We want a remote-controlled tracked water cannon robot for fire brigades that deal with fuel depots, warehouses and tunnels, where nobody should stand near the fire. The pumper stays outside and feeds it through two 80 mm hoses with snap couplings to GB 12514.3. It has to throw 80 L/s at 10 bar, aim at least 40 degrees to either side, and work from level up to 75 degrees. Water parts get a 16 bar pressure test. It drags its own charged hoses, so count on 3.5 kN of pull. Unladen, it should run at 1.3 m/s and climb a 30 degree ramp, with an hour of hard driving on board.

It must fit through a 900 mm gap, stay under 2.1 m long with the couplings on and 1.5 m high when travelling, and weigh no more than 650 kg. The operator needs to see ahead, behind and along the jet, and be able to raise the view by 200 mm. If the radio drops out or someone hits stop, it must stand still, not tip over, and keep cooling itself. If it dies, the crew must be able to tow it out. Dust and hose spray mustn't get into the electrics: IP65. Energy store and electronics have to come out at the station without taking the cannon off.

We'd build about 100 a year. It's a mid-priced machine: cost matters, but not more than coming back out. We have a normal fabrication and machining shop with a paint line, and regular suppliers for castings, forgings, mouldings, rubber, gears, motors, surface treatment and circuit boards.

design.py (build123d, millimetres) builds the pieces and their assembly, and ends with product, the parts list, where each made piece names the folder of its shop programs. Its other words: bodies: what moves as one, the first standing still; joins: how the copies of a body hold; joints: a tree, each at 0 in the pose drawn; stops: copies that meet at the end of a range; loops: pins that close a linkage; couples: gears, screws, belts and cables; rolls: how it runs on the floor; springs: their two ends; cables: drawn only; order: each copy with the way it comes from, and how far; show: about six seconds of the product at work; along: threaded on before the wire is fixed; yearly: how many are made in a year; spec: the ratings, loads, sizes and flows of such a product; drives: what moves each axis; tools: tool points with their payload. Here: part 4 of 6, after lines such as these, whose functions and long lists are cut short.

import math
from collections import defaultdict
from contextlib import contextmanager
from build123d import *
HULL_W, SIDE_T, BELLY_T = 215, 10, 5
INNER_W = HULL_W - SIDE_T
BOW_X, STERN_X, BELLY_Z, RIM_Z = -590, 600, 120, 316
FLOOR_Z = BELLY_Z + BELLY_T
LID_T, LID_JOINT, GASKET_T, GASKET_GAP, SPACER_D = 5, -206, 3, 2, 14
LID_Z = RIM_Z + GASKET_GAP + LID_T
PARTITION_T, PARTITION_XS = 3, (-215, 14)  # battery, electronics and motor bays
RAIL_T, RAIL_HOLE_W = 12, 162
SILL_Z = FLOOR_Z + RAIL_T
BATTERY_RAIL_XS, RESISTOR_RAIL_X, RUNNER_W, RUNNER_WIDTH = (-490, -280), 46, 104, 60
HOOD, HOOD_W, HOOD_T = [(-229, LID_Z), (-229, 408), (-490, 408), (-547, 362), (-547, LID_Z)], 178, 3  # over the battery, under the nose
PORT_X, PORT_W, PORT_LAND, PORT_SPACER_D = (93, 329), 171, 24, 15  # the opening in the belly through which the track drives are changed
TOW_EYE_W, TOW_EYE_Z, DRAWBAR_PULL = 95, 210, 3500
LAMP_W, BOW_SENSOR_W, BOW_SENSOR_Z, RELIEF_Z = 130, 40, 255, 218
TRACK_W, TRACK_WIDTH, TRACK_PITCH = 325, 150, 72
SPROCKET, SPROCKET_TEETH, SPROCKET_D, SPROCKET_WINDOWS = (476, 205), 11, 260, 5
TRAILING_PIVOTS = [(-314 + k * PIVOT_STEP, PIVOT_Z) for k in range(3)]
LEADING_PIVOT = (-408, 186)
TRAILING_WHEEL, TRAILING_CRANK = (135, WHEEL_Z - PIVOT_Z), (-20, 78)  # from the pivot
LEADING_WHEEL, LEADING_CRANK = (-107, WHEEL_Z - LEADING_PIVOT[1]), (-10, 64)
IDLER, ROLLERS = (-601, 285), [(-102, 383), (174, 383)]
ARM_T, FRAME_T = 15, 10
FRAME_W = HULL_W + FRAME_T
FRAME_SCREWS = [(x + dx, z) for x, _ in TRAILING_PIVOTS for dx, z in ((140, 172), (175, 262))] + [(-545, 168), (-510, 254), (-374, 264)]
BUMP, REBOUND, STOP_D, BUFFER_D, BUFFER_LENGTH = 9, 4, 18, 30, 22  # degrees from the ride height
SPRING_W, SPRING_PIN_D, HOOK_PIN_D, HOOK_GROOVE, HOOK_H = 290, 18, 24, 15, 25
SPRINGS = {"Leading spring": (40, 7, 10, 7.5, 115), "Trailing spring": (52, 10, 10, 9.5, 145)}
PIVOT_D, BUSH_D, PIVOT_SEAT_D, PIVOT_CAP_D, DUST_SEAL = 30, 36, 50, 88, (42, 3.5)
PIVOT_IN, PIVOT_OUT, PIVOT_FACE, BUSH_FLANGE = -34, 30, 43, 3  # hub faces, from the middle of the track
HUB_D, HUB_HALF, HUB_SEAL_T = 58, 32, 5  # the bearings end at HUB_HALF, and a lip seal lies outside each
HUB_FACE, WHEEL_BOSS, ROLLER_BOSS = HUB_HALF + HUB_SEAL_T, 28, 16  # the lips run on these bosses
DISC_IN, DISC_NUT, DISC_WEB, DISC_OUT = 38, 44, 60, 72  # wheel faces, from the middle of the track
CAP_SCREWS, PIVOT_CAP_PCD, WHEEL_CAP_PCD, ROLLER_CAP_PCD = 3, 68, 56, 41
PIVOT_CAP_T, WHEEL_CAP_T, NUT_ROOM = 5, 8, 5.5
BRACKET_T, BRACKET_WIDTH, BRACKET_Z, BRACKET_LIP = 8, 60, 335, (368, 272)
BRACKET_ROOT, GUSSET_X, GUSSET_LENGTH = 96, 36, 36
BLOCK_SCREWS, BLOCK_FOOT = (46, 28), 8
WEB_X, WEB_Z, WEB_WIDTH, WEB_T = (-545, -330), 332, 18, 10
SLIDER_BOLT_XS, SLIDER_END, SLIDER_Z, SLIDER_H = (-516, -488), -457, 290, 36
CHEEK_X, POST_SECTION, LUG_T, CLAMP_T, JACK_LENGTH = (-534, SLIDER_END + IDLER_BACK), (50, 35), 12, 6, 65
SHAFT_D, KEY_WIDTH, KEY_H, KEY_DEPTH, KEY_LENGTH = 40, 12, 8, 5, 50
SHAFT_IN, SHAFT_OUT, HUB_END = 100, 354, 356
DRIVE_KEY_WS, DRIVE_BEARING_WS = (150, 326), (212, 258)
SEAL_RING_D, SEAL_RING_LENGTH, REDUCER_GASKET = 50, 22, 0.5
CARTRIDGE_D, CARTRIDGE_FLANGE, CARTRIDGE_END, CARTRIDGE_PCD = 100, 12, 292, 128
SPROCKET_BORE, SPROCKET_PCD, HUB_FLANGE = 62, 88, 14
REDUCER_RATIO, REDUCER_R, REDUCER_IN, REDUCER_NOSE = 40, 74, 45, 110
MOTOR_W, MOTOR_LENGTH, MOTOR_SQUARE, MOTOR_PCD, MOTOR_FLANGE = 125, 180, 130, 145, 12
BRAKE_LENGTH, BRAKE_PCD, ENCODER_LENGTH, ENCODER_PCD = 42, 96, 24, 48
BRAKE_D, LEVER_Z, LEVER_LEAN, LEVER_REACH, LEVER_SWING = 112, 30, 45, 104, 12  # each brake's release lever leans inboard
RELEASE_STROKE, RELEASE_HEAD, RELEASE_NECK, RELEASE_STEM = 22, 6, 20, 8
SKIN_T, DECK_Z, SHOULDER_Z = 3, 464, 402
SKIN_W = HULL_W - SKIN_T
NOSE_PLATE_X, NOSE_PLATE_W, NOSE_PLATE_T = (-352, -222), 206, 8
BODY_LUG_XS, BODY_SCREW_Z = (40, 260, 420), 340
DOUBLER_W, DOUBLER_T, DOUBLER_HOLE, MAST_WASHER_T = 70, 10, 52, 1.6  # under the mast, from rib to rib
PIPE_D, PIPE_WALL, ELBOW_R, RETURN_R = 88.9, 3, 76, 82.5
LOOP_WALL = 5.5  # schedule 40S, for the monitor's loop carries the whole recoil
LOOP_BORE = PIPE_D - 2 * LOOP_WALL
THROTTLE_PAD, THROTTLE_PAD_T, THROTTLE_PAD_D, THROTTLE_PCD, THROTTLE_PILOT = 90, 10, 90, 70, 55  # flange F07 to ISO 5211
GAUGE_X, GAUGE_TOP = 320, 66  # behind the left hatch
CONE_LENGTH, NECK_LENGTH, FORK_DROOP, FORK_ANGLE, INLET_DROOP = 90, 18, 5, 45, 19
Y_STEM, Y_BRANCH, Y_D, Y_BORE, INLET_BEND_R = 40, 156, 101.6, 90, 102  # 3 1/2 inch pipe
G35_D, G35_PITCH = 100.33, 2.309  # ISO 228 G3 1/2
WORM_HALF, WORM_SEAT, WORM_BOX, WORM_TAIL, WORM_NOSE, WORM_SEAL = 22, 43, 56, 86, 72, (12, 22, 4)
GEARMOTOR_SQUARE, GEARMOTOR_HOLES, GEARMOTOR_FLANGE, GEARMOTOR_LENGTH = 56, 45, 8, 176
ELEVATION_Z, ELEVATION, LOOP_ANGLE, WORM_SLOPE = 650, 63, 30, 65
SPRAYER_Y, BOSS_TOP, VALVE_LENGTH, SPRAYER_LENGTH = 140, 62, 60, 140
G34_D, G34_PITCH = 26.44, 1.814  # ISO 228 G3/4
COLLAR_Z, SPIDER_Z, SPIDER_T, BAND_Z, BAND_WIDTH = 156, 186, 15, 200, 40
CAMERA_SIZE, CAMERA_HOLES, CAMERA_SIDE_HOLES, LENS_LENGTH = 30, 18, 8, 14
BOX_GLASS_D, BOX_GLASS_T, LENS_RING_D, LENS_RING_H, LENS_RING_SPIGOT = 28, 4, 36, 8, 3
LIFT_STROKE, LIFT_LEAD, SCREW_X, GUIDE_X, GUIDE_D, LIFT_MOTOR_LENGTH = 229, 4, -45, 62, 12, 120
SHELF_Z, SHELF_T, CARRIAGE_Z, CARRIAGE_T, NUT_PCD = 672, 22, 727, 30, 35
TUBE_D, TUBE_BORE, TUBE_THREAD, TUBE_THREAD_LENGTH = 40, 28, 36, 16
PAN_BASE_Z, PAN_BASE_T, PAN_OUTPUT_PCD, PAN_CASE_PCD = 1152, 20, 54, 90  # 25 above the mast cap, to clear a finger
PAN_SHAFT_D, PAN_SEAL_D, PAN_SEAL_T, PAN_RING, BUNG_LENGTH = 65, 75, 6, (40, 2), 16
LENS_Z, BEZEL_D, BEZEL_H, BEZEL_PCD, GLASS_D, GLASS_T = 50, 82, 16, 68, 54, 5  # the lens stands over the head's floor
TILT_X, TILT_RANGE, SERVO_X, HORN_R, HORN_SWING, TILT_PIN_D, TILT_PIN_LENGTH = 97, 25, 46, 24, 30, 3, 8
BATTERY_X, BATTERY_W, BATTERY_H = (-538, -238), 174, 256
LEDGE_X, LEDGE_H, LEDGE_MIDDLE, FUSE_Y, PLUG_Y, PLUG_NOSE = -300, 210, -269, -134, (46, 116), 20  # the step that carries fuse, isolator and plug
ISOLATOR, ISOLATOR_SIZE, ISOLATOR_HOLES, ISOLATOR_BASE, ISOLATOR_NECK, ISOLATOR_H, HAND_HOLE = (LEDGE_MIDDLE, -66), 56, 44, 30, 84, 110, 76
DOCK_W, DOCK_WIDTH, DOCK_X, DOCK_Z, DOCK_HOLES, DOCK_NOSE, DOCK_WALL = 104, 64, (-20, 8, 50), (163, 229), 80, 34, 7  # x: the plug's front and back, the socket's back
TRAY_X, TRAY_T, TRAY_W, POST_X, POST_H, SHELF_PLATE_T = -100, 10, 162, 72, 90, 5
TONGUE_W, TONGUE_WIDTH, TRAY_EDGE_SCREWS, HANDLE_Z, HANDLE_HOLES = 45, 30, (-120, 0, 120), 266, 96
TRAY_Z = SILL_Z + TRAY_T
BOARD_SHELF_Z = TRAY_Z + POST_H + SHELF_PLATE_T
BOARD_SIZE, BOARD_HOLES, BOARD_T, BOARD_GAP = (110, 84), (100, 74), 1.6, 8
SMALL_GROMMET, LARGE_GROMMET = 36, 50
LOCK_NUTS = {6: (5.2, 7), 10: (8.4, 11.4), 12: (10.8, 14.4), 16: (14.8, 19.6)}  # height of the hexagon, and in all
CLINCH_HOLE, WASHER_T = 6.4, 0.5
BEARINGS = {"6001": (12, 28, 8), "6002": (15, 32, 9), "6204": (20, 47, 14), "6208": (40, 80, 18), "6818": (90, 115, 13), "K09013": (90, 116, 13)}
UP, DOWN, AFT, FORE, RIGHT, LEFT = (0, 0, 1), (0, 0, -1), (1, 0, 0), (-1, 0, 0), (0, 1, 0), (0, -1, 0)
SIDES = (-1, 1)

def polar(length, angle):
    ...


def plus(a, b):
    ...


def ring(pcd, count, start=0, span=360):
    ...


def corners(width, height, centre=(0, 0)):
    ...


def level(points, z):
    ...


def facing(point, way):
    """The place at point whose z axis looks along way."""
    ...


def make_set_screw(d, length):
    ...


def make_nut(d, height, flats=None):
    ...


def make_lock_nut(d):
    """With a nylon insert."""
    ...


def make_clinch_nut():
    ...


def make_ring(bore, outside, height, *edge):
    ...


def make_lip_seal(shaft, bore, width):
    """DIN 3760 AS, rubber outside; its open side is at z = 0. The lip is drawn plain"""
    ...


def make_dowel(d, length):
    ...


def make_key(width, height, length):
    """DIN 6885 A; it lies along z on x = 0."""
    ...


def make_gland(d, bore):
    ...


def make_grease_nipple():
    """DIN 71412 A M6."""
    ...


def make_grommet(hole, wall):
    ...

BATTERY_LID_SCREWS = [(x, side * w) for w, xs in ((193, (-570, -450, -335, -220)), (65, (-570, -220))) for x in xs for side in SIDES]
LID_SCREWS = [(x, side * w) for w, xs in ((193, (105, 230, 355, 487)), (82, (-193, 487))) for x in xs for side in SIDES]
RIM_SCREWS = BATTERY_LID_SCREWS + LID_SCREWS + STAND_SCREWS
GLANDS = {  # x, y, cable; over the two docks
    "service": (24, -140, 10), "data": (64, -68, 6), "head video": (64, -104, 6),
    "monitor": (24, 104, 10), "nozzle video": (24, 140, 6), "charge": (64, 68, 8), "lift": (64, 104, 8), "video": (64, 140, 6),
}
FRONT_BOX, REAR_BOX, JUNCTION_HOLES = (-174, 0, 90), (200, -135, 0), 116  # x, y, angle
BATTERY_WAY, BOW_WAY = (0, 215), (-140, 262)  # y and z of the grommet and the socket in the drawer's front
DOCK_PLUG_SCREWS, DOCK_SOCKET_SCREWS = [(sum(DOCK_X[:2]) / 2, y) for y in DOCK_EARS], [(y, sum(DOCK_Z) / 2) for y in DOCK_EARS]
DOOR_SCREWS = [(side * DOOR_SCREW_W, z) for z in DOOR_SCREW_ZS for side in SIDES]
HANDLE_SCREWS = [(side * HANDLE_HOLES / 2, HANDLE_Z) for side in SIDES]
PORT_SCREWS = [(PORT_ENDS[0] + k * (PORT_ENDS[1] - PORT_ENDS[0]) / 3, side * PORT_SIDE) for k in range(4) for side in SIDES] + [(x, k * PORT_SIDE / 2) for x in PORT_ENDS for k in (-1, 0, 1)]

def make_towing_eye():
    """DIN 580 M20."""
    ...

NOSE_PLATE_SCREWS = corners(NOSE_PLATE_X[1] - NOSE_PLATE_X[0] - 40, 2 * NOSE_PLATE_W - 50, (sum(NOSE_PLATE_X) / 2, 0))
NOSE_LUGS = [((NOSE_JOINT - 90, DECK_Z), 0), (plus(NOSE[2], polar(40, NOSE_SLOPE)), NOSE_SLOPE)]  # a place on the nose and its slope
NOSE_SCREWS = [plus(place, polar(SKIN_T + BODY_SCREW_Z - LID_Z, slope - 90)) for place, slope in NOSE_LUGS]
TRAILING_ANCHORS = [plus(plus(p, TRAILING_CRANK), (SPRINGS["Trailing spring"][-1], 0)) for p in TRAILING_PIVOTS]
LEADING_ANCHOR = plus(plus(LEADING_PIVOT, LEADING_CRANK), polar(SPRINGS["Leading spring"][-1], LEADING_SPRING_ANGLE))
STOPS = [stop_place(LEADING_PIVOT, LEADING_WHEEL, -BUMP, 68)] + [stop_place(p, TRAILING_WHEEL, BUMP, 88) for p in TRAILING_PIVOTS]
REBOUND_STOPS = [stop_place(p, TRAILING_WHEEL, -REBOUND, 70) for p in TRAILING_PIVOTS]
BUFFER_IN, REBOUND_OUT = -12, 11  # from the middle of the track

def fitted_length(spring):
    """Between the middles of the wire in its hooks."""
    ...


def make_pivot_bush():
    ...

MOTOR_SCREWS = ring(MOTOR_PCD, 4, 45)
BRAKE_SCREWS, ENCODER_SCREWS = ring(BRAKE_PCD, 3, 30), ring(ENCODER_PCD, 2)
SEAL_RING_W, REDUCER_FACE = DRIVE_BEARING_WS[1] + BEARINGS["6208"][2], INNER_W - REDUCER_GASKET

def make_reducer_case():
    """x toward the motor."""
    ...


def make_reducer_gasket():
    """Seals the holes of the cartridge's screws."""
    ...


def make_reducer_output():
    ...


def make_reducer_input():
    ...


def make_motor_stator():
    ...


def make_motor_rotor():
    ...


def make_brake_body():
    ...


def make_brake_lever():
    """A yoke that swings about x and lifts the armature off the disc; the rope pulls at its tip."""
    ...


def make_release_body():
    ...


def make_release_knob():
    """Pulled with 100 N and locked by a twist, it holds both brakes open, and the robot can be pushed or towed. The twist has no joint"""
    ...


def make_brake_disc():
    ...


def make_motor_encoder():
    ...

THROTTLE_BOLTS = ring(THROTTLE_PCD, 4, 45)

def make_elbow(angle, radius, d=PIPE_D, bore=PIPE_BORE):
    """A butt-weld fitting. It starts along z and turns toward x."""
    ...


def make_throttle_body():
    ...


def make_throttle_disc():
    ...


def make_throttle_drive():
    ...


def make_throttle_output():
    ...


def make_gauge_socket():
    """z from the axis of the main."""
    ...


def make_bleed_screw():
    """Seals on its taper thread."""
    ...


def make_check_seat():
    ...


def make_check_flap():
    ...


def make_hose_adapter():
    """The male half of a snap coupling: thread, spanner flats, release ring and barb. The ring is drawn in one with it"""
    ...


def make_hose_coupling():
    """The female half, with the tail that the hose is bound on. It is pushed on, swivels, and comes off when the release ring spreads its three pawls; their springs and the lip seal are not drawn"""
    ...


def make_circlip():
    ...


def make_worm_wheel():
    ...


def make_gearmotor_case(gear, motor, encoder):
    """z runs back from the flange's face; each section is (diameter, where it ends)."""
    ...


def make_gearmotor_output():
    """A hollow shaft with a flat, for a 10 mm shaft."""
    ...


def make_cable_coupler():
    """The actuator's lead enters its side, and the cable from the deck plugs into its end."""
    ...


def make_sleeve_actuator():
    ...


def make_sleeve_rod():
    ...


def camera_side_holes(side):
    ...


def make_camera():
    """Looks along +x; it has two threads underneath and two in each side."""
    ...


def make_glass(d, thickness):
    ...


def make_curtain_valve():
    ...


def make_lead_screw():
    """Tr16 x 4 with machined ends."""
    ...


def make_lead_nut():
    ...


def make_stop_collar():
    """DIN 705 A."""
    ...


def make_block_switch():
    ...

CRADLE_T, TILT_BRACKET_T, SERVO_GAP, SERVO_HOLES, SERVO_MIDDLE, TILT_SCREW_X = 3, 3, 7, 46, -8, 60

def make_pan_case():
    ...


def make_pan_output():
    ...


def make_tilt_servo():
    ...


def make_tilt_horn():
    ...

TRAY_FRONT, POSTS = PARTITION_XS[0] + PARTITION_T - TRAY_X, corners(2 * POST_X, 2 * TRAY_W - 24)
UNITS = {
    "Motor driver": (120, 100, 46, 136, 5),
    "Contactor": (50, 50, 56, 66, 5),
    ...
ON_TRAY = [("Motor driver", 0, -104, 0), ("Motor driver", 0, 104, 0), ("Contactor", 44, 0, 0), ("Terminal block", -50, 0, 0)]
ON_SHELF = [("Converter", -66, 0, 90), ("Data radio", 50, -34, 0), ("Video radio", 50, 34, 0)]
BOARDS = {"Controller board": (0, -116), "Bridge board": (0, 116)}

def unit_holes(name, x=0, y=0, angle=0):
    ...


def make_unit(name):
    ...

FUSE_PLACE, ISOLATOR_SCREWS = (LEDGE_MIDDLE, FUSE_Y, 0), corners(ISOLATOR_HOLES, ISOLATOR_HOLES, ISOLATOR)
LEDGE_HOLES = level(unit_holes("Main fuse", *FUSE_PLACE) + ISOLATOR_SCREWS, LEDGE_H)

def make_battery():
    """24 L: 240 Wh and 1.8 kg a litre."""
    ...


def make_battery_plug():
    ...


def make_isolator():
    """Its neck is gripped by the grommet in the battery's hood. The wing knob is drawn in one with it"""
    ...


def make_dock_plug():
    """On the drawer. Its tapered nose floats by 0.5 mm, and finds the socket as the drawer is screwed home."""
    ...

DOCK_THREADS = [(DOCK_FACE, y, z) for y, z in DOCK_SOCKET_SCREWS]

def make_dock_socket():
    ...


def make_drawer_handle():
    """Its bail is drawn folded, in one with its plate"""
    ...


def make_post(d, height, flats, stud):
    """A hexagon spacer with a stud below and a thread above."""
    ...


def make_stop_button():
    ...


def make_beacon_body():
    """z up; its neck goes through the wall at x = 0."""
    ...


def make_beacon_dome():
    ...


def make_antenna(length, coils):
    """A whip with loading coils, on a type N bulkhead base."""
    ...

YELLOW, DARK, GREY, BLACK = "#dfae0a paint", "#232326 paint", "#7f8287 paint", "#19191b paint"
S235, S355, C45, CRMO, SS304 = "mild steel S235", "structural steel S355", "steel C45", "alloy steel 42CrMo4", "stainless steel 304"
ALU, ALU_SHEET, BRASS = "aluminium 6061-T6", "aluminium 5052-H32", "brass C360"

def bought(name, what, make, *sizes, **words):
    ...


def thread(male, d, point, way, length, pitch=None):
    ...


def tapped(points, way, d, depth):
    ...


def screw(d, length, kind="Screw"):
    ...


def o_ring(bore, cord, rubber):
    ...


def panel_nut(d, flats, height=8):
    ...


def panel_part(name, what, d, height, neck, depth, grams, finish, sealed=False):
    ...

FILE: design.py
bought("Pivot bush", "flanged bronze bush 30 x 36 x 25 with grease grooves", make_pivot_bush, material="phosphor bronze")
bought("Buffer", "buffer sleeve 18 x 30 x 22, cast polyurethane rubber of 95 Shore A", make_ring, STOP_D, BUFFER_D, BUFFER_LENGTH, material="rubber PU", finish="black rubber")
for d in LOCK_NUTS:
    bought(f"Lock nut M{d}", f"ISO7040 M{d}", make_lock_nut, d, material=SS304, finish="stainless steel")
bought("Thin nut M12", "ISO4035 M12", make_nut, 12, 6, material=SS304, finish="stainless steel")
bought("Clinch nut", "CLINCH M5", make_clinch_nut)
bought("Sealing washer", "NYLON M3", make_ring, 3.2, 7, WASHER_T)
bought("Lid spacer", "support ring DIN 988 8 x 14 x 2", make_ring, 8.1, SPACER_D, GASKET_GAP, material=SS304, finish="stainless steel")
bought("Port spacer", "thick washer DIN 7349 5.3 x 15 x 2", make_ring, 5.3, PORT_SPACER_D, GASKET_GAP, material=SS304, finish="stainless steel")
bought("Drain plug", "socket pipe plug DIN 906 M12 x 1.5", make_set_screw, 12, 8, material="stainless steel 316", threads=[thread(True, 12, (0, 0, 0), DOWN, 8, 1.5)])
bought("Bleed screw", "bleed screw M12 x 1.5 taper", make_bleed_screw, material="stainless steel 316", finish=BLACK, threads=[thread(True, 12, (0, 0, 2), DOWN, 12, 1.5)])
bought("Grease nipple", "grease nipple DIN 71412 A M6", make_grease_nipple, material="stainless steel 303", threads=[thread(True, 6, (0, 0, 0), DOWN, 5.5)])
bought("Gauge socket", "weld-on gauge socket M20 x 1.5", make_gauge_socket, material=SS304, finish="stainless steel", threads=[thread(False, 20, (0, 0, GAUGE_TOP), DOWN, 18, 1.5)])
bought("Drawer handle", "folding chest handle, holes 96", make_drawer_handle, material=SS304, finish="stainless steel")
bought("Worm wheel", "throated worm wheel, module 2, 60 teeth, for a right-hand worm of one start, bored and keyed", make_worm_wheel, material="phosphor bronze")
bought("Towing eye", "eye bolt DIN 580 M20", make_towing_eye, material="stainless steel 316", threads=[thread(True, 20, (0, 0, 0), DOWN, 30)])
bought("Drive key", "parallel key DIN 6885 A 12 x 8 x 50", make_key, KEY_WIDTH, KEY_H, KEY_LENGTH, material=C45)
bought("Wheel key", "low parallel key DIN 6885-3 A 8 x 5 x 22", make_key, 8, 5, 22, material="stainless steel 316")
bought("Seal track", "hardened and ground inner ring IR 40 x 50 x 22", make_ring, SHAFT_D, SEAL_RING_D, SEAL_RING_LENGTH, 0.5, material="bearing steel 100Cr6")
bought("Reducer gasket", "fibre flange gasket 80 x 148 x 0.5", make_reducer_gasket, grams=9, finish="#3f6b4a plastic")
bought("Shaft seal", "double-lip shaft seal 50 x 68 x 8", make_ring, SEAL_RING_D - 0.4, 68.2, 8, material="rubber NBR", finish="black rubber")
LIP_SEALS = {"Wheel seal": (WHEEL_BOSS, BEARINGS["6204"][1], HUB_SEAL_T), "Roller seal": (ROLLER_BOSS, BEARINGS["6001"][1], HUB_SEAL_T), "Worm seal": WORM_SEAL, "Pan seal": (PAN_SHAFT_D, PAN_SEAL_D, PAN_SEAL_T)}
for name, sizes in LIP_SEALS.items():  # each is packed with waterproof grease
    bought(name, "double-lip shaft seal {} x {} x {}".format(*sizes), make_lip_seal, *sizes, material="rubber NBR", finish="black rubber")
bought("Cable bung", "sealing insert for a 6 mm cable in a 28 mm bore", make_ring, 6, TUBE_BORE + 3, BUNG_LENGTH, 2, material="rubber EPDM", finish="black rubber")
bought("Mast washer", "ISO7089 M8", make_ring, 8.4, 16, MAST_WASHER_T, material=SS304, finish="stainless steel")
bought("Thrust washer", "NYLON M3", make_ring, 3.2, 7, WASHER_T)
bought("Tilt pin", f"ISO2338 {TILT_PIN_D}x{TILT_PIN_LENGTH}", make_dowel, TILT_PIN_D, TILT_PIN_LENGTH)
bought("Servo spacer", "spacer sleeve 3.2 x 6 x 7", make_ring, 3.2, 6, SERVO_GAP, material=BRASS)
bought("Circlip", "retaining ring without lugs, 90 x 3", make_circlip, material="stainless spring steel 301", flexible=True)
bought("Guide bush", "bronze bush 12 x 16 x 30", make_ring, GUIDE_D + 0.06, 16.04, CARRIAGE_T, 0.3, material="sintered bronze")
bought("Screw bush", "bronze bush 10 x 14 x 14", make_ring, 10, 14.04, 14, 0.3, material="sintered bronze")
bought("Stop collar", "set collar DIN 705 A 12", make_stop_collar, material=SS304, threads=tapped([(0, -11, 6)], RIGHT, 6, 5))
for d in (6, 8, 10, 14):
    bought(f"Gland for {d}", f"cable gland M20 x 1.5 IP68 for {d} mm", make_gland, 20, d + 0.2, material="stainless steel 316", threads=[thread(True, 20, (0, 0, 0), DOWN, 9, 1.5)])
for d in (SMALL_GROMMET, LARGE_GROMMET):
    bought(f"Grommet {d}", f"rubber grommet for a {d} hole in 3 mm", make_grommet, d, SKIN_T, material="rubber EPDM", finish="black rubber")
bought("Post", "hexagon spacer M6 x 90", make_post, 6, POST_H, 10, 8, material="stainless steel 303", threads=[thread(True, 6, (0, 0, 0), DOWN, 8), thread(False, 6, (0, 0, POST_H), DOWN, 14)])
bought("Board spacer", "hexagon spacer M3 x 8", make_post, 3, BOARD_GAP, 5.5, 5, material=BRASS, threads=[thread(True, 3, (0, 0, 0), DOWN, 5), thread(False, 3, (0, 0, BOARD_GAP), DOWN, 7)])
bought("Main elbow", f"butt-weld elbow {PIPE_D} x {PIPE_WALL}, 90 degrees, R {ELBOW_R}", make_elbow, 90, ELBOW_R, material=SS304, finish="stainless steel")
for name, angle, radius in (("Monitor elbow", 90, ELBOW_R), ("Loop bend", LOOP_ANGLE, ELBOW_R), ("Return bend", 180, RETURN_R)):
    bought(name, f"butt-weld elbow {PIPE_D} x {LOOP_WALL}, {angle} degrees, R {radius}", make_elbow, angle, radius, PIPE_D, LOOP_BORE, material=SS304, finish=YELLOW)
BRANCH_WAY, INLET_WAY = Vector(*polar(1, FORK_ANGLE), 0), Vector(1, 0, 0).rotate(Axis.Y, INLET_DROOP - FORK_DROOP)
INLET_BEND = BRANCH_WAY.get_angle(INLET_WAY)
bought("Inlet bend", f"butt-weld elbow 101.6 x 5.8, R {INLET_BEND_R}, cut to {INLET_BEND:.0f} degrees", make_elbow, INLET_BEND, INLET_BEND_R, Y_D, Y_BORE, material=SS304, finish=BLACK)

REDUCER = "helical-bevel reducer 40:1, hollow output 40, 400 Nm"
MOTOR = "brushless motor 48 V 2 kW, 6.4 Nm to 3000 rpm, 13 Nm peak, 4500 rpm at most"
BRAKE = "spring-applied brake 24 V 20 W, 10 Nm, with hand release and its monitoring switch"
RELEASE = "twist-lock pull control IP67 for two wire ropes, 22 stroke"
THROTTLE = "butt-weld butterfly valve DN80 PN16, metal seated, with flange F07"
THROTTLE_DRIVE = "fail-safe rotary actuator 24 V 30 W, 40 Nm, IP67, self-locking, with built-in CAN driver, back-up capacitors and a set fail position"
MONITOR_MOTOR, SMALL_MOTOR = ((50, 70), (46, 112), (54, GEARMOTOR_LENGTH)), ((42, 44), (36, 94), (40, LIFT_MOTOR_LENGTH))
GEARMOTORS = {  # watts, rating, case, grams
    "Gearmotor": (40, "240 rpm, 1.35 Nm, 2.2 Nm peak", MONITOR_MOTOR, 1250),
    "Slow gearmotor": (40, "100 rpm, 3 Nm, 3.7 Nm peak", MONITOR_MOTOR, 1250),
    "Lift gearmotor": (12, "240 rpm, 0.27 Nm, 0.4 Nm peak", SMALL_MOTOR, 560),
}
ACTUATOR = "linear screw actuator 24 V 10 W, 30 stroke, 300 N, IP67, with end switches"
CHECK_VALVE = "swing check valve insert DN65 PN16"
COUPLING = "fire hose snap coupling 80 to GB 12514.3, 16 bar: male half with G3 1/2, female half with hose tail"
LEAD_SCREW = "lead screw Tr16 x 4 with bronze flange nut"
PAN_DRIVE = "hollow rotary servo actuator 24 V 15 W, 4 Nm, IP65, with encoder and built-in CAN driver"
SERVO = "servo 12 V 3 W, 0.4 Nm"
BEACON = "alarm beacon and sounder 24 V 5 W"
bought("Reducer case", REDUCER, make_reducer_case, grams=11500, finish="#56606b paint", threads=tapped(level(ring(CARTRIDGE_PCD, 6), REDUCER_FACE), DOWN, 10, 20) + tapped([(REDUCER_NOSE, y, MOTOR_W + z) for y, z in MOTOR_SCREWS], FORE, 8, 20))
bought("Reducer output", REDUCER, make_reducer_output, grams=2200, finish="steel")
bought("Reducer input", REDUCER, make_reducer_input, grams=400, finish="steel")
bought("Motor stator", MOTOR, make_motor_stator, grams=7000, finish=BLACK, threads=tapped(level(BRAKE_SCREWS, MOTOR_LENGTH), DOWN, 6, 14))
bought("Motor rotor", MOTOR, make_motor_rotor, grams=3200, finish="steel")
bought("Brake body", BRAKE, make_brake_body, grams=1700, finish="zinc steel", threads=tapped(level(ENCODER_SCREWS, BRAKE_LENGTH), DOWN, 4, 10))
bought("Brake disc", BRAKE, make_brake_disc, grams=200, finish="steel")
bought("Brake lever", BRAKE, make_brake_lever, grams=100, finish="zinc steel")
bought("Release body", RELEASE, make_release_body, grams=70, finish="stainless steel", threads=[thread(True, 20, (0, 0, 0), DOWN, RELEASE_NECK, 1.5)])
bought("Release knob", RELEASE, make_release_knob, grams=110, finish="stainless steel")
bought("Throttle body", THROTTLE, make_throttle_body, material=SS304, finish="stainless steel")
bought("Throttle disc", THROTTLE, make_throttle_disc, material="stainless steel 316", finish="stainless steel")
bought("Throttle drive", THROTTLE_DRIVE, make_throttle_drive, grams=3300, finish="#56606b paint", threads=tapped(level(THROTTLE_BOLTS, THROTTLE_PAD), UP, 8, 14))
bought("Throttle output", THROTTLE_DRIVE, make_throttle_output, grams=200, finish="steel")
bought("Motor encoder", "magnetic encoder 5 V, 1024 lines", make_motor_encoder, grams=60, finish="black plastic")
for name, (watts, rating, case, grams) in GEARMOTORS.items():
    what = f"geared DC motor 24 V {watts} W IP67, {rating}, with multi-turn absolute encoder"
    bought(f"{name} case", what, make_gearmotor_case, *case, grams=grams, finish="#3c3d40 paint")
    bought(f"{name} output", what, make_gearmotor_output, grams=70, finish="steel")
bought("Sleeve actuator", ACTUATOR, make_sleeve_actuator, grams=160, finish=BLACK)
bought("Sleeve rod", ACTUATOR, make_sleeve_rod, grams=50, finish="stainless steel", threads=[thread(True, 6, (0, 0, BAND_Z + 4), DOWN, 13)])
bought("Cable coupler", "angle connector M12 IP68 with a fixing stud M4", make_cable_coupler, grams=25, finish="stainless steel", threads=[thread(True, 4, (0, 0, 0), DOWN, 5)])
bought("Hose adapter", COUPLING, make_hose_adapter, material="brass CW617N", finish="brass", threads=[thread(True, G35_D, (0, 0, -5), DOWN, 23, G35_PITCH)])
bought("Hose coupling", COUPLING, make_hose_coupling, material=ALU, finish="aluminium")
bought("Check seat", CHECK_VALVE, make_check_seat, material="stainless steel 316")
bought("Check flap", CHECK_VALVE, make_check_flap, material="stainless steel 316")
bought("Curtain valve", "solenoid valve G3/4 24 V 8 W, 16 bar", make_curtain_valve, grams=650, material="stainless steel 316", finish="stainless steel", threads=[thread(False, G34_D, (0, 0, z + 3.5 * way[2]), way, 13.5, G34_PITCH) for z, way in ((0, UP), (VALVE_LENGTH, DOWN))])
bought("Lead screw", LEAD_SCREW, make_lead_screw, material="stainless steel 316")
bought("Lead nut", LEAD_SCREW, make_lead_nut, material="phosphor bronze")
bought("Limit switch", "inductive proximity switch 24 V, 4 mm on all metals", make_block_switch, grams=15, finish="blue plastic")
bought("Pan case", PAN_DRIVE, make_pan_case, grams=450, finish=BLACK)
bought("Pan output", PAN_DRIVE, make_pan_output, grams=200, finish="steel", threads=tapped(level(ring(PAN_OUTPUT_PCD, 4, 45), -12), UP, 4, 11))
bought("Tilt servo", SERVO, make_tilt_servo, grams=22, finish="black plastic")
bought("Tilt horn", SERVO, make_tilt_horn, grams=4, finish="aluminium")
CAMERA_THREADS = [t for side in SIDES for t in tapped([(0, side * CAMERA_HOLES / 2, -CAMERA_SIZE / 2)], UP, 3, 8) + tapped(camera_side_holes(side), (0, -side, 0), 3, 8)]
bought("Camera", "camera module 12 V 2 W, 1080p on 75 ohm coax", make_camera, grams=55, finish="black plastic", threads=CAMERA_THREADS)
bought("Head glass", "toughened glass disc 54 x 5", make_glass, GLASS_D, GLASS_T, material="glass", finish="#14161a glass")
bought("Box glass", "toughened glass disc 28 x 4", make_glass, BOX_GLASS_D - 0.2, BOX_GLASS_T, material="glass", finish="clear")
bought("Battery", "lithium pack 48 V 120 Ah in a steel case, with BMS, charge fuse and thermistors", make_battery, grams=44000, finish="#2d4f7c paint", threads=tapped(LEDGE_HOLES, DOWN, 5, 12))
bought("Battery plug", "latching battery plug 80 V 250 A, with two 30 A charge poles", make_battery_plug, grams=190, material="PC", finish="red plastic")
bought("Isolator", "battery isolator switch 60 V 250 A IP67", make_isolator, grams=330, finish="red plastic")
DOCK = "blind-mate docking connector 80 V: 3 poles of 100 A, 4 of 30 A, 36 of 5 A and 3 coaxial"
bought("Dock plug", f"plug of a {DOCK}", make_dock_plug, grams=330, finish="#8d9094 plastic")
bought("Dock socket", f"socket of a {DOCK}", make_dock_socket, grams=270, finish="#8d9094 plastic", threads=tapped(DOCK_THREADS, AFT, 5, 10))
for name, what, grams, finish in (
    ("Motor driver", "brushless motor driver 48 V 50 A, 100 A peak, CAN, brake and chopper outputs", 900, "aluminium"),
    ("Contactor", "sealed contactor 48 V 250 A with precharge and a 10 A auxiliary pole, coil 24 V", 430, "black plastic"),
    ("Main fuse", "fuse 200 A, 80 V, in a covered holder", 120, "black plastic"),
    ("Terminal block", "covered terminal block, 250 A for minus, with a fuse of 15 A, 80 V for plus", 170, "black plastic"),
    ("Converter", "DC converter 48 V to 24 V 15 A, with remote on", 350, "aluminium"),
    ("Data radio", "data radio 433 MHz 24 V 5 W", 120, "aluminium"),
    ("Video radio", "video transmitter 350 MHz 24 V 12 W, with two 75 ohm inputs", 140, "aluminium"),
    ("Junction box", "distribution box IP67 with keyed M12 sockets and a 75 ohm coax coupler", 260, "black plastic"),
    ("Brake resistor", "aluminium-clad brake resistor 2 ohm 400 W", 600, "aluminium"),
    ("Video hub", "video encoder and CAN node 24 V 6 W, 12 V out", 60, "black plastic"),
):
    bought(name, what, make_unit, name, grams=grams, finish=finish)
panel_part("Headlamp", "LED work lamp 24 V 10 W IP68", 62, 22, 20, 24, 220, "aluminium", True)
panel_part("Obstacle sensor", "ultrasonic sensor 24 V, 3 m", 30, 12, 20, 24, 60, "black plastic", True)
panel_part("Heat sensor", "infrared thermometer 24 V", 30, 12, 20, 24, 80, "stainless steel", True)
panel_part("Relief valve", "pressure relief vent for battery housings, with breather membrane, opens at 0.1 bar, IP67", 44, 14, 30, 16, 70, "stainless steel", True)
panel_part("Pressure sensor", "pressure transmitter 24 V, 0 to 16 bar, 4 to 20 mA, IP67", 30, 64, 20, 16, 150, "stainless steel", True)
panel_part("Gas sensor", "gas sensor with microphone, 12 V, IP65", 20, 3.5, 16, 26, 40, "stainless steel")
panel_part("Desiccator", "screw-in desiccant cartridge M16 x 1.5", 20, 3.5, 16, 26, 20, "aluminium")
panel_part("Bow socket", "keyed bulkhead connector M20, six poles, with its angled plug", 28, 16, 20, 14, 45, "black plastic")
panel_part("Main switch", "key switch 48 V 2 A IP67", 28, 12, 20, 30, 60, "stainless steel")
panel_part("Charge socket", "charging socket 60 V 30 A IP67 with cap", 40, 14, 30, 24, 110, "black plastic")
bought("Stop button", "emergency stop button 24 V 3 A, 2 NC, IP67", make_stop_button, grams=70, finish="red plastic", threads=[thread(True, 20, (0, 0, 0), DOWN, 14, 1.5)])
bought("Beacon body", BEACON, make_beacon_body, grams=330, finish="stainless steel", threads=[thread(True, 20, (0, 0, 0), FORE, 16, 1.5)])
bought("Beacon dome", BEACON, make_beacon_dome, grams=30, finish="#c4162a plastic")
for name, band, length, coils in (("Data antenna", "433", 922, (478,)), ("Video antenna", "350", 768, (236, 530))):
    bought(name, f"whip antenna {band} MHz, type N bulkhead, 50 ohm", make_antenna, length, coils, grams=190, finish="#2b2b2e paint", threads=[thread(True, 16, (0, 0, 0), DOWN, 18, 1.5)])


# ======== Where each copy goes, with what it moves, what holds it, and in which order

places, bodies, benches = defaultdict(list), defaultdict(list, hull=[]), [[]]
joins, joints, stops, loops, couples, springs, drives, wheels = [], [], [], [], [], [], [], []
HOME = Location()
# Every thread is set in thread locker, which also seals those that go through a wall, and the flanges of the worm boxes in
# liquid gasket; neither is drawn


def spot(frame, point=(0, 0, 0)):
    return [round(v, 3) for v in (frame * Pos(*point)).position]


def heading(frame, way=UP):
    return [round(v, 5) for v in (frame * Pos(*way)).position - frame.position]


def copy_of(piece, place, body):
    places[piece].append(place)
    bodies[body].append(f"{piece}-{len(places[piece])}")
    return bodies[body][-1]


def step(names, way=None, travel=60, **words):
    benches[-1].append({"put": list(names), **({"from": list(way), "travel": travel} if way else {}), **words})


def fit(piece, place=HOME, body="hull", way=None, travel=60, **words):
    """One copy, in a step of its own."""
    name = copy_of(piece, place, body)
    step([name], way, travel, **words)
    return name


def fit_unit(parts, way=None, travel=60, **words):
    """The parts (piece, place, body) of one bought unit."""
    names = [copy_of(*part) for part in parts]
    step(names, way, travel, **words)
    return names


def fit_all(piece, frame, points, way=UP, body="hull", travel=None):
    """Screws, nuts and the like, which look along way in the frame and come from there."""
    names = [copy_of(piece, frame * facing(p, way), body) for p in points]
    step(names, heading(frame, way), travel or 10 + int(piece.rpartition("x")[2] if "x" in piece else 20))
    return names


def fit_sideways(piece, place, lift, *moves):
    """A screw or nut that is brought in from the side before it goes down its own axis."""
    return fit(piece, place, path=[[lift * v for v in heading(place)], *[list(move) for move in moves]])


def fit_bearing(size, place, shaft, housing, way, travel=90):
    return fit_unit([(f"Bearing {size} inner", place, shaft), (f"Bearing {size} outer", place, housing)], way, travel)


def fit_seal(bore, cord, place, body, way, travel=40, on=None, rubber="EPDM"):
    """An O-ring; on names the piece that it is stretched onto."""
    name = fit(o_ring(bore, cord, rubber), place, body, way, travel)
    if on:
        join("press", on, name)  # it is held by its own stretch


def join(how, first, *others):
    joins.extend([first, other, how] for other in others)


@contextmanager
def bench(name, way=None, travel=200, **words):
    """What is fitted inside is built aside, and then put on as one."""
    benches.append([])
    yield
    steps = benches.pop()
    benches[-1].append({"group": name, "steps": steps})
    step(["@" + name], way, travel, **words)


def joint(name, on, frame, axis=UP, kind="hinge", moves=None, **words):
    joints.append({"name": name, "type": kind, "on": on, "moves": moves or name, "at": spot(frame), "axis": heading(frame, axis), **words})


def outboard(side, at, w=TRACK_W):
    """z outboard, y up."""
    return Plane((at[0], side * w, at[1]), x_dir=(-side, 0, 0), z_dir=(0, side, 0)).location


def upright(side, w, at=(0, 0)):
    """For plates drawn in x and z."""
    return Plane((at[0], side * w, at[1]), x_dir=AFT, z_dir=LEFT).location


def across(x, z=0):
    """For plates drawn in y and z."""
    return Plane((x, 0, z), x_dir=RIGHT, z_dir=AFT).location


def hand(side):
    return "left" if side < 0 else "right"


def fit_through_wall(piece, place, wall, neck=20, flats=26):
    fit(piece, place, "hull", heading(place), 50)
    fit_all(panel_nut(neck, flats), place, [(0, 0, -wall)], DOWN, travel=34)


def fit_sealed_part(piece, place, label, neck=20):
    with bench(label, heading(place), 50):
        fit(piece, place)
        fit_seal(neck + 2, 2, place * Pos(0, 0, 0.8), "hull", heading(place, DOWN))


def fit_in_bow(piece, y, z=BOW_SENSOR_Z, neck=20):
    place = facing((BOW_X, y, z), FORE)
    fit_sealed_part(piece, place, f"{piece.lower()} set at {y}", neck)
    fit_all(panel_nut(neck, neck + 6), place, [(0, 0, -BELLY_T)], DOWN, travel=34)


def fit_sealed(length, frame, points, body, travel=None):
    """M3 screws from below the frame's plane, each on a sealing washer."""
    fit_all("Sealing washer", frame, points, DOWN, body, travel)
    fit_all(screw(3, length), frame, [plus(p, (0, 0, -WASHER_T)) for p in points], DOWN, body, travel)


def build_hull():
    with bench("hull weldment"):
        belly = fit("Belly")
        stern = fit("Stern panel", HOME, "hull", AFT)
        for side in SIDES:
            join("weld", stern, fit("Eye boss", across(STERN_X - BELLY_T, TOW_EYE_Z) * Pos(side * TOW_EYE_W, 0), "hull", FORE))
        join("weld", belly, fit("Port frame", Pos(0, 0, FLOOR_Z), "hull", UP))
        for x in (*BATTERY_RAIL_XS, RESISTOR_RAIL_X):
            join("weld", belly, fit("Floor rail", Pos(x, 0, FLOOR_Z), "hull", UP, 220))
        partitions = [fit(name, across(x), "hull", UP, 220) for name, x in (("Door frame", PARTITION_XS[0] + PARTITION_T), ("Rear partition", PARTITION_XS[1]))]
        join("weld", belly, *[fit("Runner", Pos(0, side * RUNNER_W, FLOOR_Z), "hull", UP, 220) for side in SIDES])
        rim = fit("Rim", Pos(0, 0, RIM_Z), "hull", UP)
        join("weld", belly, stern, rim, *partitions)  # MIG, continuous and leak tested
        join("weld", rim, stern, *partitions)
        for side in SIDES:
            with bench(f"{hand(side)} side", (0, side, 0), 60):
                wall = fit("Hull side", upright(side, HULL_W - SIDE_T / 2))
                join("weld", wall, *fit_all("Screw cup", HOME, [(x, side * INNER_W, z) for x, z in FRAME_SCREWS], (0, -side, 0)))
            join("weld", wall, belly, stern, rim, *partitions)
    for side in SIDES:
        fit("Towing eye", Plane((STERN_X, side * TOW_EYE_W, TOW_EYE_Z), x_dir=UP, z_dir=AFT).location, "hull", AFT)
        fit_in_bow("Headlamp", side * LAMP_W)
        fit_in_bow("Heat sensor" if side < 0 else "Obstacle sensor", side * BOW_SENSOR_W)
    fit_in_bow("Relief valve", 0, RELIEF_Z, 30)

def motor_frame(side):
    return Plane((SPROCKET[0] - REDUCER_NOSE, side * MOTOR_W, SPROCKET[1]), x_dir=LEFT, z_dir=FORE).location


def lever_frame(side):
    return motor_frame(side) * Pos(0, 0, MOTOR_LENGTH + LEVER_Z) * Rot(0, 0, -side * LEVER_LEAN)


def build_drive(side):
    out, shaft, rotor = (0, side, 0), f"{hand(side)} sprocket", f"{hand(side)} motor"
    axis, motor = outboard(side, SPROCKET, 0), motor_frame(side)
    case = Plane((SPROCKET[0], 0, SPROCKET[1]), x_dir=FORE, z_dir=out).location
    brake, encoder = motor * Pos(0, 0, MOTOR_LENGTH), motor * Pos(0, 0, MOTOR_LENGTH + BRAKE_LENGTH)
    # In service the encoder, the brake, the motor (tilted) and the reducer come out one by one through the port in the belly.
    with bench(f"{hand(side)} drive unit", path=[[0, -side * 36, 0], [0, 0, 8], [-82, 0, 0], [0, 0, 220]]):
        _, output, pinion = fit_unit([("Reducer case", case, "hull"), ("Reducer output", axis, shaft), ("Reducer input", motor, rotor)])
        fit("Reducer gasket", case * Pos(0, 0, REDUCER_FACE), "hull", out, 20)
        stator, armature = fit_unit([("Motor stator", motor, "hull"), ("Motor rotor", motor, rotor)], FORE, 70)
        fit_all(screw(8, 25), motor, level(MOTOR_SCREWS, MOTOR_FLANGE))
        fit_unit([("Brake body", brake, "hull"), ("Brake disc", brake, rotor), ("Brake lever", lever_frame(side), f"{hand(side)} brake lever")], FORE, 70)
        fit_all(screw(6, 50), brake, level(BRAKE_SCREWS, BRAKE_LENGTH))
        fit("Motor encoder", encoder, "hull", FORE, 30)
        fit_all(screw(4, 10), encoder, level(ENCODER_SCREWS, 4))
    with bench(f"{hand(side)} cartridge", out, 140):
        spindle = fit("Drive shaft", axis, shaft)
        rings = [fit_bearing("6208", axis * Pos(0, 0, w), shaft, "hull", (0, way * side, 0), 140) for w, way in zip(DRIVE_BEARING_WS, SIDES)]
        join("press", spindle, *[inner for inner, _ in rings], fit("Seal track", axis * Pos(0, 0, SEAL_RING_W), shaft, out, 100))
        cartridge = fit("Bearing cartridge", axis, "hull", out, 160)
        join("press", cartridge, *[outer for _, outer in rings], fit("Shaft seal", axis * Pos(0, 0, CARTRIDGE_END - 9), "hull", out, 80))
        fit_seal(95, 2.5, axis * Pos(0, 0, INNER_W + 5.25), "hull", (0, -side, 0), 120, cartridge)
        for w in DRIVE_KEY_WS:
            join("press", spindle, fit("Drive key", axis * Pos(SHAFT_D / 2 - KEY_DEPTH, 0, w), shaft, heading(axis, AFT), 10))
    fit_all(screw(10, 35), axis, level(ring(CARTRIDGE_PCD, 6), HULL_W + CARTRIDGE_FLANGE))
    joint(shaft, "hull", upright(side, TRACK_W, SPROCKET))
    joint(rotor, "hull", motor)
    couples.append({"follows": rotor, "drive": shaft, "ratio": side * REDUCER_RATIO, "between": [pinion, output], "unit": True})
    drives.append({"joint": shaft, "by": [stator, armature], "rated": 243, "peak": 400, "speed": 675, "brake": True})  # at 95%: both tracks pull 3,860 N rated; the drivers hold the peak to the reducer's rating


RELEASE_PLACE = facing((STERN_X, 0, TOW_EYE_Z), AFT)


def build_release():
    """The knob between the towing eyes pulls a wire rope to each brake's lever."""
    with bench("release set", AFT, 70):
        pair = fit_unit([("Release body", RELEASE_PLACE, "hull"), ("Release knob", RELEASE_PLACE, "brake release")])
        fit_seal(22, 2, RELEASE_PLACE * Pos(0, 0, 0.8), "hull", FORE, 60)
    fit_sideways(panel_nut(20, 26), RELEASE_PLACE * facing((0, 0, -BELLY_T), DOWN), 160, (0, 0, 200))
    joint("brake release", "hull", RELEASE_PLACE, kind="slide", range=[0, RELEASE_STROKE], holds_by=pair)
    stops.extend({"joint": "brake release", "at": at, "between": pair[::-1]} for at in (0, RELEASE_STROKE))
    for side in SIDES:
        joint(f"{hand(side)} brake lever", "hull", lever_frame(side), FORE, range=[0, LEVER_SWING])
        couples.append({"follows": f"{hand(side)} brake lever", "drive": "brake release", "ratio": LEVER_SWING / RELEASE_STROKE, "cable": True})


def build_sprocket(side):
    out, shaft, axis = (0, side, 0), f"{hand(side)} sprocket", outboard(side, SPROCKET, 0)
    with bench(f"{hand(side)} sprocket set", out, 100):
        fit("Sprocket hub", axis, shaft)
        sprocket = fit("Sprocket", upright(side, TRACK_W, SPROCKET), shaft, out)
        fit_all(screw(10, 30), axis, level(ring(SPROCKET_PCD, 6, 30), TRACK_W + ARM_T / 2), body=shaft)
    fit("Hub washer", axis * Pos(0, 0, HUB_END), shaft, out)
    fit_all(screw(12, 30, "Bolt"), axis, [(0, 0, HUB_END + 6)], body=shaft)
    return sprocket


def build_wheel_pair(name, carrier, housing, frame, disc, cap):
    """A live axle in two bearings, with a disc on each end; the outer one has a cap."""
    size, kind, nut, pcd = ("6001", "Roller", "Lock nut M10", ROLLER_CAP_PCD) if cap == "Roller cap" else ("6204", "Wheel", "Lock nut M16", WHEEL_CAP_PCD)
    ends = [frame * Rot(0, 180, 0), frame]
    shaft = fit(f"{kind} axle", frame, name, heading(frame), 105)
    for end in ends:
        inner, outer = fit_bearing(size, end * Pos(0, 0, HUB_HALF - BEARINGS[size][2]), name, carrier, heading(end), 50)
        join("press", shaft, inner)
        join("press", housing, outer, fit(f"{kind} seal", end * Pos(0, 0, HUB_HALF), carrier, heading(end), 40))
    for end in ends:
        last = fit(disc, end, name, heading(end), 32)
        fit_all(nut, end, [(0, 0, DISC_NUT)], body=name, travel=24)  # it clamps the disc on the bearing's inner ring
    fit(cap, frame * Pos(0, 0, DISC_WEB), name, heading(frame), 20)
    fit_all(screw(4, 14, "Button screw"), frame, level(ring(pcd, CAP_SCREWS, 90), DISC_WEB + WHEEL_CAP_T), body=name)
    joints.append({"name": name, "type": "hinge", "on": carrier, "moves": name, "at": spot(frame), "axis": list(LEFT)})
    return name, last


def build_station(side, number, pivot, anchor, buffer, leading):
    """An arm with its pair of road wheels, its rebound stop and its spring."""
    out, arm = (0, side, 0), f"{hand(side)} arm {number}"
    reach, crank = (LEADING_WHEEL, LEADING_CRANK) if leading else (TRAILING_WHEEL, TRAILING_CRANK)
    hub, axle_frame = outboard(side, pivot), outboard(side, plus(pivot, reach))
    axis, kind = (RIGHT, "Leading spring") if leading else (LEFT, "Trailing spring")
    swing = {} if leading else {"turn": {"at": spot(hub), "axis": list(axis), "angle": -78}}
    with bench(f"{arm} set", out, 150, **swing):
        lever = fit("Leading arm" if leading else "Trailing arm", upright(side, TRACK_W, pivot), arm)
        join("weld", lever, fit("Crank pin", outboard(side, plus(pivot, crank)), arm, (0, -side, 0), 30))  # a fillet round its end
        sleeve, housing = fit("Pivot hub", hub, arm, out), fit("Wheel hub", axle_frame, arm, out)
        join("press", lever, sleeve, housing)
        bushes = [fit("Pivot bush", seat, arm, heading(seat), 45) for seat in (hub * Pos(0, 0, PIVOT_IN) * Rot(180, 0, 0), hub * Pos(0, 0, PIVOT_OUT))]
        join("press", sleeve, *bushes)
        fit_seal(*DUST_SEAL, hub * Pos(0, 0, PIVOT_IN - BUSH_FLANGE / 2), arm, (0, -side, 0), 20, bushes[0], "NBR")
        joints.append({"name": arm, "type": "hinge", "on": "hull", "moves": arm, "at": spot(hub), "axis": list(axis), "range": [-REBOUND, BUMP]})
        disc = build_wheel_pair(f"{hand(side)} road wheel {number}", arm, housing, axle_frame, "Road wheel", "Wheel cap")
    washer = PIVOT_OUT + BUSH_FLANGE + 0.3
    fit("Pivot washer", hub * Pos(0, 0, washer), "hull", out, 30)
    fit_all(screw(8, 20, "Sunk screw"), hub, [(0, 0, washer + 8)])
    fit("Pivot cap", hub * Pos(0, 0, PIVOT_FACE), arm, out, 20)
    fit_all(screw(4, 12, "Button screw"), hub, level(ring(PIVOT_CAP_PCD, CAP_SCREWS, 90), PIVOT_FACE + PIVOT_CAP_T), body=arm)
    fit_all("Grease nipple", hub, [(0, 0, PIVOT_FACE + PIVOT_CAP_T)], body=arm)
    stops.append({"joint": arm, "at": BUMP, "between": [lever, buffer]})
    if not leading:
        place = outboard(side, REBOUND_STOPS[number - 2])
        with bench(f"{arm} rebound stop", out, 180):
            pin, buffer = fit("Rebound pin", place), fit("Buffer", place * Pos(0, 0, BUFFER_IN), "hull", out, 30)
            join("press", pin, buffer)
        fit_all(screw(10, 120), place, [(0, 0, REBOUND_OUT)])
    stops.append({"joint": arm, "at": -REBOUND, "between": [lever, buffer]})
    start, end = (Vector(x, side * SPRING_W, z) for x, z in (plus(pivot, crank), anchor))
    along = (end - start).normalized()
    hook = along * (fitted_length(kind) - SPRINGS[kind][-1]) / 2
    start, end = start - hook, end + hook
    below = Vector(along.Z, 0, -along.X) * math.copysign(30.5, along.X)
    spring = fit(kind, Plane(start, x_dir=Vector(RIGHT).cross(along), z_dir=along).location, "hull", path=[list(below), list(along * 62), [0, side * 150, 0]] if not leading else [list(-below), [0, 0, 0.1], list(along * 160)])
    springs.append({"copy": spring, "from": [arm, list(start)], "to": ["hull", list(end)]})
    return disc


def build_suspension(side):
    out, discs = (0, side, 0), []
    pivots, anchors = [LEADING_PIVOT] + TRAILING_PIVOTS, [LEADING_ANCHOR] + TRAILING_ANCHORS
    with bench(f"{hand(side)} suspension", out, 220):
        with bench(f"{hand(side)} suspension frame"):
            frame = fit("Suspension plate", upright(side, HULL_W + FRAME_T / 2))
            join("weld", frame, *[fit("Pivot pin", outboard(side, p), "hull", out, 30) for p in pivots])  # MIG fillets
            join("weld", frame, *[fit("Anchor pin", outboard(side, p, SPRING_W), "hull", out, 30) for p in anchors])
            pins = [fit("Stop pin", outboard(side, p), "hull", out, 30) for p in STOPS]
            join("weld", frame, *pins, fit("Tension web", Pos(0, side * FRAME_W, WEB_Z + WEB_T / 2) * Rot(90 - 90 * side, 0, 0), "hull", UP, 30))
            for x, _ in ROLLERS:
                bracket = fit("Roller bracket", Pos(x, side * TRACK_W, BRACKET_Z) * Rot(0, 0, 90 - 90 * side), "hull", UP, 80)
                join("weld", frame, bracket)
                for dx in (-GUSSET_X, GUSSET_X):
                    corner = Plane((x + dx, side * FRAME_W, BRACKET_Z - BRACKET_T), x_dir=out, z_dir=(side, 0, 0)).location
                    join("weld", fit("Bracket gusset", corner, "hull", DOWN, 10), frame, bracket)
            post = fit("Tension post", outboard(side, (CHEEK_X[1] - POST_SECTION[0] / 2, SLIDER_Z), FRAME_W), "hull", out)
            cheek = fit("Tension cheek", upright(side, TRACK_W - ARM_T), "hull", out)
            lug = Plane((CHEEK_X[1] + LUG_T / 2, side * TRACK_W, SLIDER_Z), x_dir=out, z_dir=AFT).location
            join("weld", post, frame, cheek)
            join("weld", fit("Tension lug", lug, "hull", out), frame, post, cheek)
        with bench(f"{hand(side)} jack screw", AFT, 50):
            fit_all(screw(12, JACK_LENGTH, "Bolt"), HOME, [(SLIDER_END + JACK_LENGTH, side * TRACK_W, SLIDER_Z)], AFT)
            fit("Thin nut M12", lug * Pos(0, 0, LUG_T / 2), "hull", FORE, 60)
        buffers = [fit("Buffer", outboard(side, p, TRACK_W + BUFFER_IN), "hull", out, 30) for p in STOPS]
        for pin, buffer in zip(pins, buffers):
            join("press", pin, buffer)
        for k, at in enumerate(ROLLERS, 1):
            roller = outboard(side, at)
            with bench(f"{hand(side)} roller {k} set", UP, 60):
                housing = fit("Roller block", roller)
                discs.append(build_wheel_pair(f"{hand(side)} roller {k}", "hull", housing, roller, "Carrier roller", "Roller cap"))
            fit_all(screw(5, 16), HOME, level(corners(*BLOCK_SCREWS, (at[0], side * TRACK_W)), BRACKET_Z + BLOCK_FOOT), travel=90)
        for k, station in reversed(list(enumerate(zip(pivots, anchors, buffers), 1))):
            discs.append(build_station(side, k, *station, leading=k == 1))
        with bench(f"{hand(side)} idler set", FORE, 160):
            slider = fit("Idler slider", upright(side, TRACK_W, IDLER))
            housing = fit("Wheel hub", outboard(side, IDLER), "hull", out)
            join("press", slider, housing)
            discs.append(build_wheel_pair(f"{hand(side)} idler", "hull", housing, outboard(side, IDLER), "Idler", "Wheel cap"))
        fit("Clamp plate", upright(side, TRACK_W + (ARM_T + CLAMP_T) / 2), "hull", UP, 120)
        fit_all(screw(12, 35, "Bolt"), HOME, [(x, side * (TRACK_W + ARM_T / 2 + CLAMP_T), SLIDER_Z) for x in SLIDER_BOLT_XS], out)
    fit_all(screw(10, 20), HOME, [(x, side * FRAME_W, z) for x, z in FRAME_SCREWS], out)
    return discs


def build_running_gear(side):
    discs = build_suspension(side)
    sprocket = build_sprocket(side)
    track = fit("Track", upright(side, TRACK_W), in_place="wound")
    for name, disc in discs:
        couples.append({"follows": name, "drive": f"{hand(side)} sprocket", "between": [disc, sprocket], "belt": track})
    wheels.append(list(discs[3]))


def fit_box(name, frame, x=0, y=0, angle=0, length=10, body="hull"):
    box = fit(name, frame * Pos(x, y) * Rot(0, 0, angle), body, UP, 200 if name == "Brake resistor" else 60)
    fit_all(screw(UNITS[name][4], length), frame, level(unit_holes(name, x, y, angle), 4), body=body)
    return box


TRAY, SHELF, LID = Pos(TRAY_X, 0, TRAY_Z), Pos(TRAY_X, 0, BOARD_SHELF_Z), Pos(0, 0, LID_Z)
RAILS, LEDGE = Pos(0, 0, SILL_Z), Pos(0, 0, SILL_Z + LEDGE_H)


def close_port():
    seat = FLOOR_Z - GASKET_GAP
    with bench("port cover set", DOWN, 40):
        fit("Port cover", Pos(0, 0, seat - BELLY_T))
        fit("Port gasket", Pos(0, 0, seat + (GASKET_GAP - GASKET_T) / 2), "hull", UP)
        fit_all("Port spacer", HOME, level(PORT_SCREWS, seat))
    fit_all(screw(5, 12, "Sunk screw"), HOME, level(PORT_SCREWS, seat - BELLY_T), DOWN)


def build_lid():
    fit_box("Brake resistor", RAILS, RESISTOR_RAIL_X, 0, 90, 12)
    for side in SIDES:
        dock = Pos(0, side * DOCK_W, 0)
        fit("Dock socket", dock, "hull", UP, 170)
        fit_all(screw(5, 12), dock, [(PARTITION_XS[1], y, z) for y, z in DOCK_SOCKET_SCREWS], FORE)
    fit("Lid gasket", Pos(0, 0, RIM_Z + (GASKET_GAP - GASKET_T) / 2), "hull", UP)
    fit_all("Lid spacer", HOME, level(RIM_SCREWS, RIM_Z))
    with bench("lid set", UP, 60):
        lid = fit("Lid", LID)
        for x in BODY_LUG_XS:
            for side in SIDES:
                join("weld", lid, fit("Body lug", upright(side, SKIN_W - 4, (x, LID_Z)), "hull", UP))
        for x, y, d in GLANDS.values():
            fit(f"Gland for {d}", LID * Pos(x, y), "hull", UP, 30)
        for place in (FRONT_BOX, REAR_BOX):
            fit_box("Junction box", LID, *place)
    fit_all(screw(8, 16), LID, level(LID_SCREWS, 0))


def build_electrics():
    """Drawer and battery go in last, over the bow, so that they come out with monitor and mast in place. No cable ties the
    drawer: it docks at its back, the bow's cable plugs into its front, and the battery's plug comes out with it."""
    door = across(PARTITION_XS[0])
    with bench("drawer", path=[[-285, 0, 0], [0, 0, 200], [-420, 0, 0]]):
        fit("Electronics tray", TRAY)
        for name, *place in ON_TRAY:
            fit_box(name, TRAY, *place, length=12)
        for side in SIDES:
            dock = Pos(0, side * DOCK_W, 0)
            fit("Dock plug", dock, "hull", UP)
            fit_all(screw(5, 12), dock, level(DOCK_PLUG_SCREWS, TRAY_Z + 4), travel=100)
        fit_all("Post", TRAY, level(POSTS, 0))
        with bench("control shelf", UP, 120):
            fit("Board shelf", SHELF)
            for name, *place in ON_SHELF:
                fit_box(name, SHELF, *place)
            for name, centre in BOARDS.items():
                fit_all("Board spacer", SHELF, level(corners(*BOARD_HOLES, centre), 0))
                fit(name, SHELF * Pos(*centre, BOARD_GAP), "hull", UP)
                fit_all(screw(3, 6), SHELF, level(corners(*BOARD_HOLES, centre), BOARD_GAP + BOARD_T))
        fit_all(screw(6, 12), SHELF, level(POSTS, 0))
        with bench("drawer front", FORE, 60):
            join("press", fit("Front partition", door), *fit_all("Clinch nut", door, level(HANDLE_SCREWS, PARTITION_T)))
            fit("Drawer handle", door * Pos(0, HANDLE_Z) * Rot(0, 180, 0), "hull", FORE, 20)
            fit_all(screw(5, 8), door, level(HANDLE_SCREWS, -2), DOWN)
            fit_through_wall("Bow socket", door * facing((*BOW_WAY, 0), DOWN), PARTITION_T)
        fit_all(screw(4, 12), door, [(y, SILL_Z + TRAY_T / 2, 0) for y in TRAY_EDGE_SCREWS], DOWN)
        fit(f"Grommet {LARGE_GROMMET}", door * Pos(*BATTERY_WAY), "hull", FORE, 20)
    for point in level(DOOR_SCREWS, 0):
        fit_sideways(screw(6, 12), door * facing(point, DOWN), 80, (0, 0, 240))
    battery = fit("Battery", RAILS, path=[[-10, 0, 0], [0, 0, 184], [-400, 0, 0]])
    fit_all(screw(6, 12), RAILS, [(x, side * RAIL_HOLE_W, 4) for x in BATTERY_RAIL_XS for side in SIDES], travel=BATTERY_H + 40)
    # A quarter turn of the isolator, through the hole in the nose plate and without tools, makes all else dead.
    fit_box("Main fuse", LEDGE, *FUSE_PLACE, length=12)
    fit("Isolator", LEDGE * Pos(*ISOLATOR), path=[[0, 0, 60], [-300, 0, 0]])
    fit_all(screw(5, 40), LEDGE, level(ISOLATOR_SCREWS, ISOLATOR_BASE), travel=100)
    join("snap", battery, fit("Battery plug", LEDGE * Pos(LEDGE_MIDDLE, 0, 0), path=[[0, -30, 0], [0, 0, 80]]))
    with bench("battery lid set", path=[[0, 0, 112], [-10, 0, 0], [0, 0, 34], [-420, 0, 0]]):
        lid, hood = fit("Battery lid", LID), fit("Battery hood", HOME, "hull", UP)
        join("weld", lid, hood)  # MIG, continuous
        for side in SIDES:
            join("weld", fit("Hood side", upright(side, HOOD_W + HOOD_T / 2), "hull", (0, side, 0), 40), lid, hood)
        fit(f"Grommet {LARGE_GROMMET}", Pos(*ISOLATOR, HOOD[1][1] - HOOD_T), "hull", UP, 20)
    fit_all(screw(8, 16), LID, level(BATTERY_LID_SCREWS, 0), travel=160)
    with bench("nose", path=[[-30, 0, 0], [0, 0, 90], [-400, 0, 0]]):
        cover = fit("Nose cover")
        for place, slope in NOSE_LUGS:
            for side in SIDES:
                lug = upright(side, SKIN_W - 4, plus(place, polar(SKIN_T, slope - 90))) * Rot(0, 0, 180 + slope)
                join("weld", cover, fit("Body lug", lug, "hull", heading(lug, RIGHT)))
        join("press", cover, *fit_all("Clinch nut", HOME, level(NOSE_PLATE_SCREWS, DECK_Z - SKIN_T), DOWN))
        fit("Nose plate", Pos(0, 0, DECK_Z), "hull", UP, 20)
        fit_all(screw(5, 16, "Sunk screw"), HOME, level(NOSE_PLATE_SCREWS, DECK_Z + NOSE_PLATE_T))
    for side in SIDES:
        fit_all(screw(6, 12, "Button screw"), HOME, [(x, side * HULL_W, z) for x, z in NOSE_SCREWS], (0, side, 0))
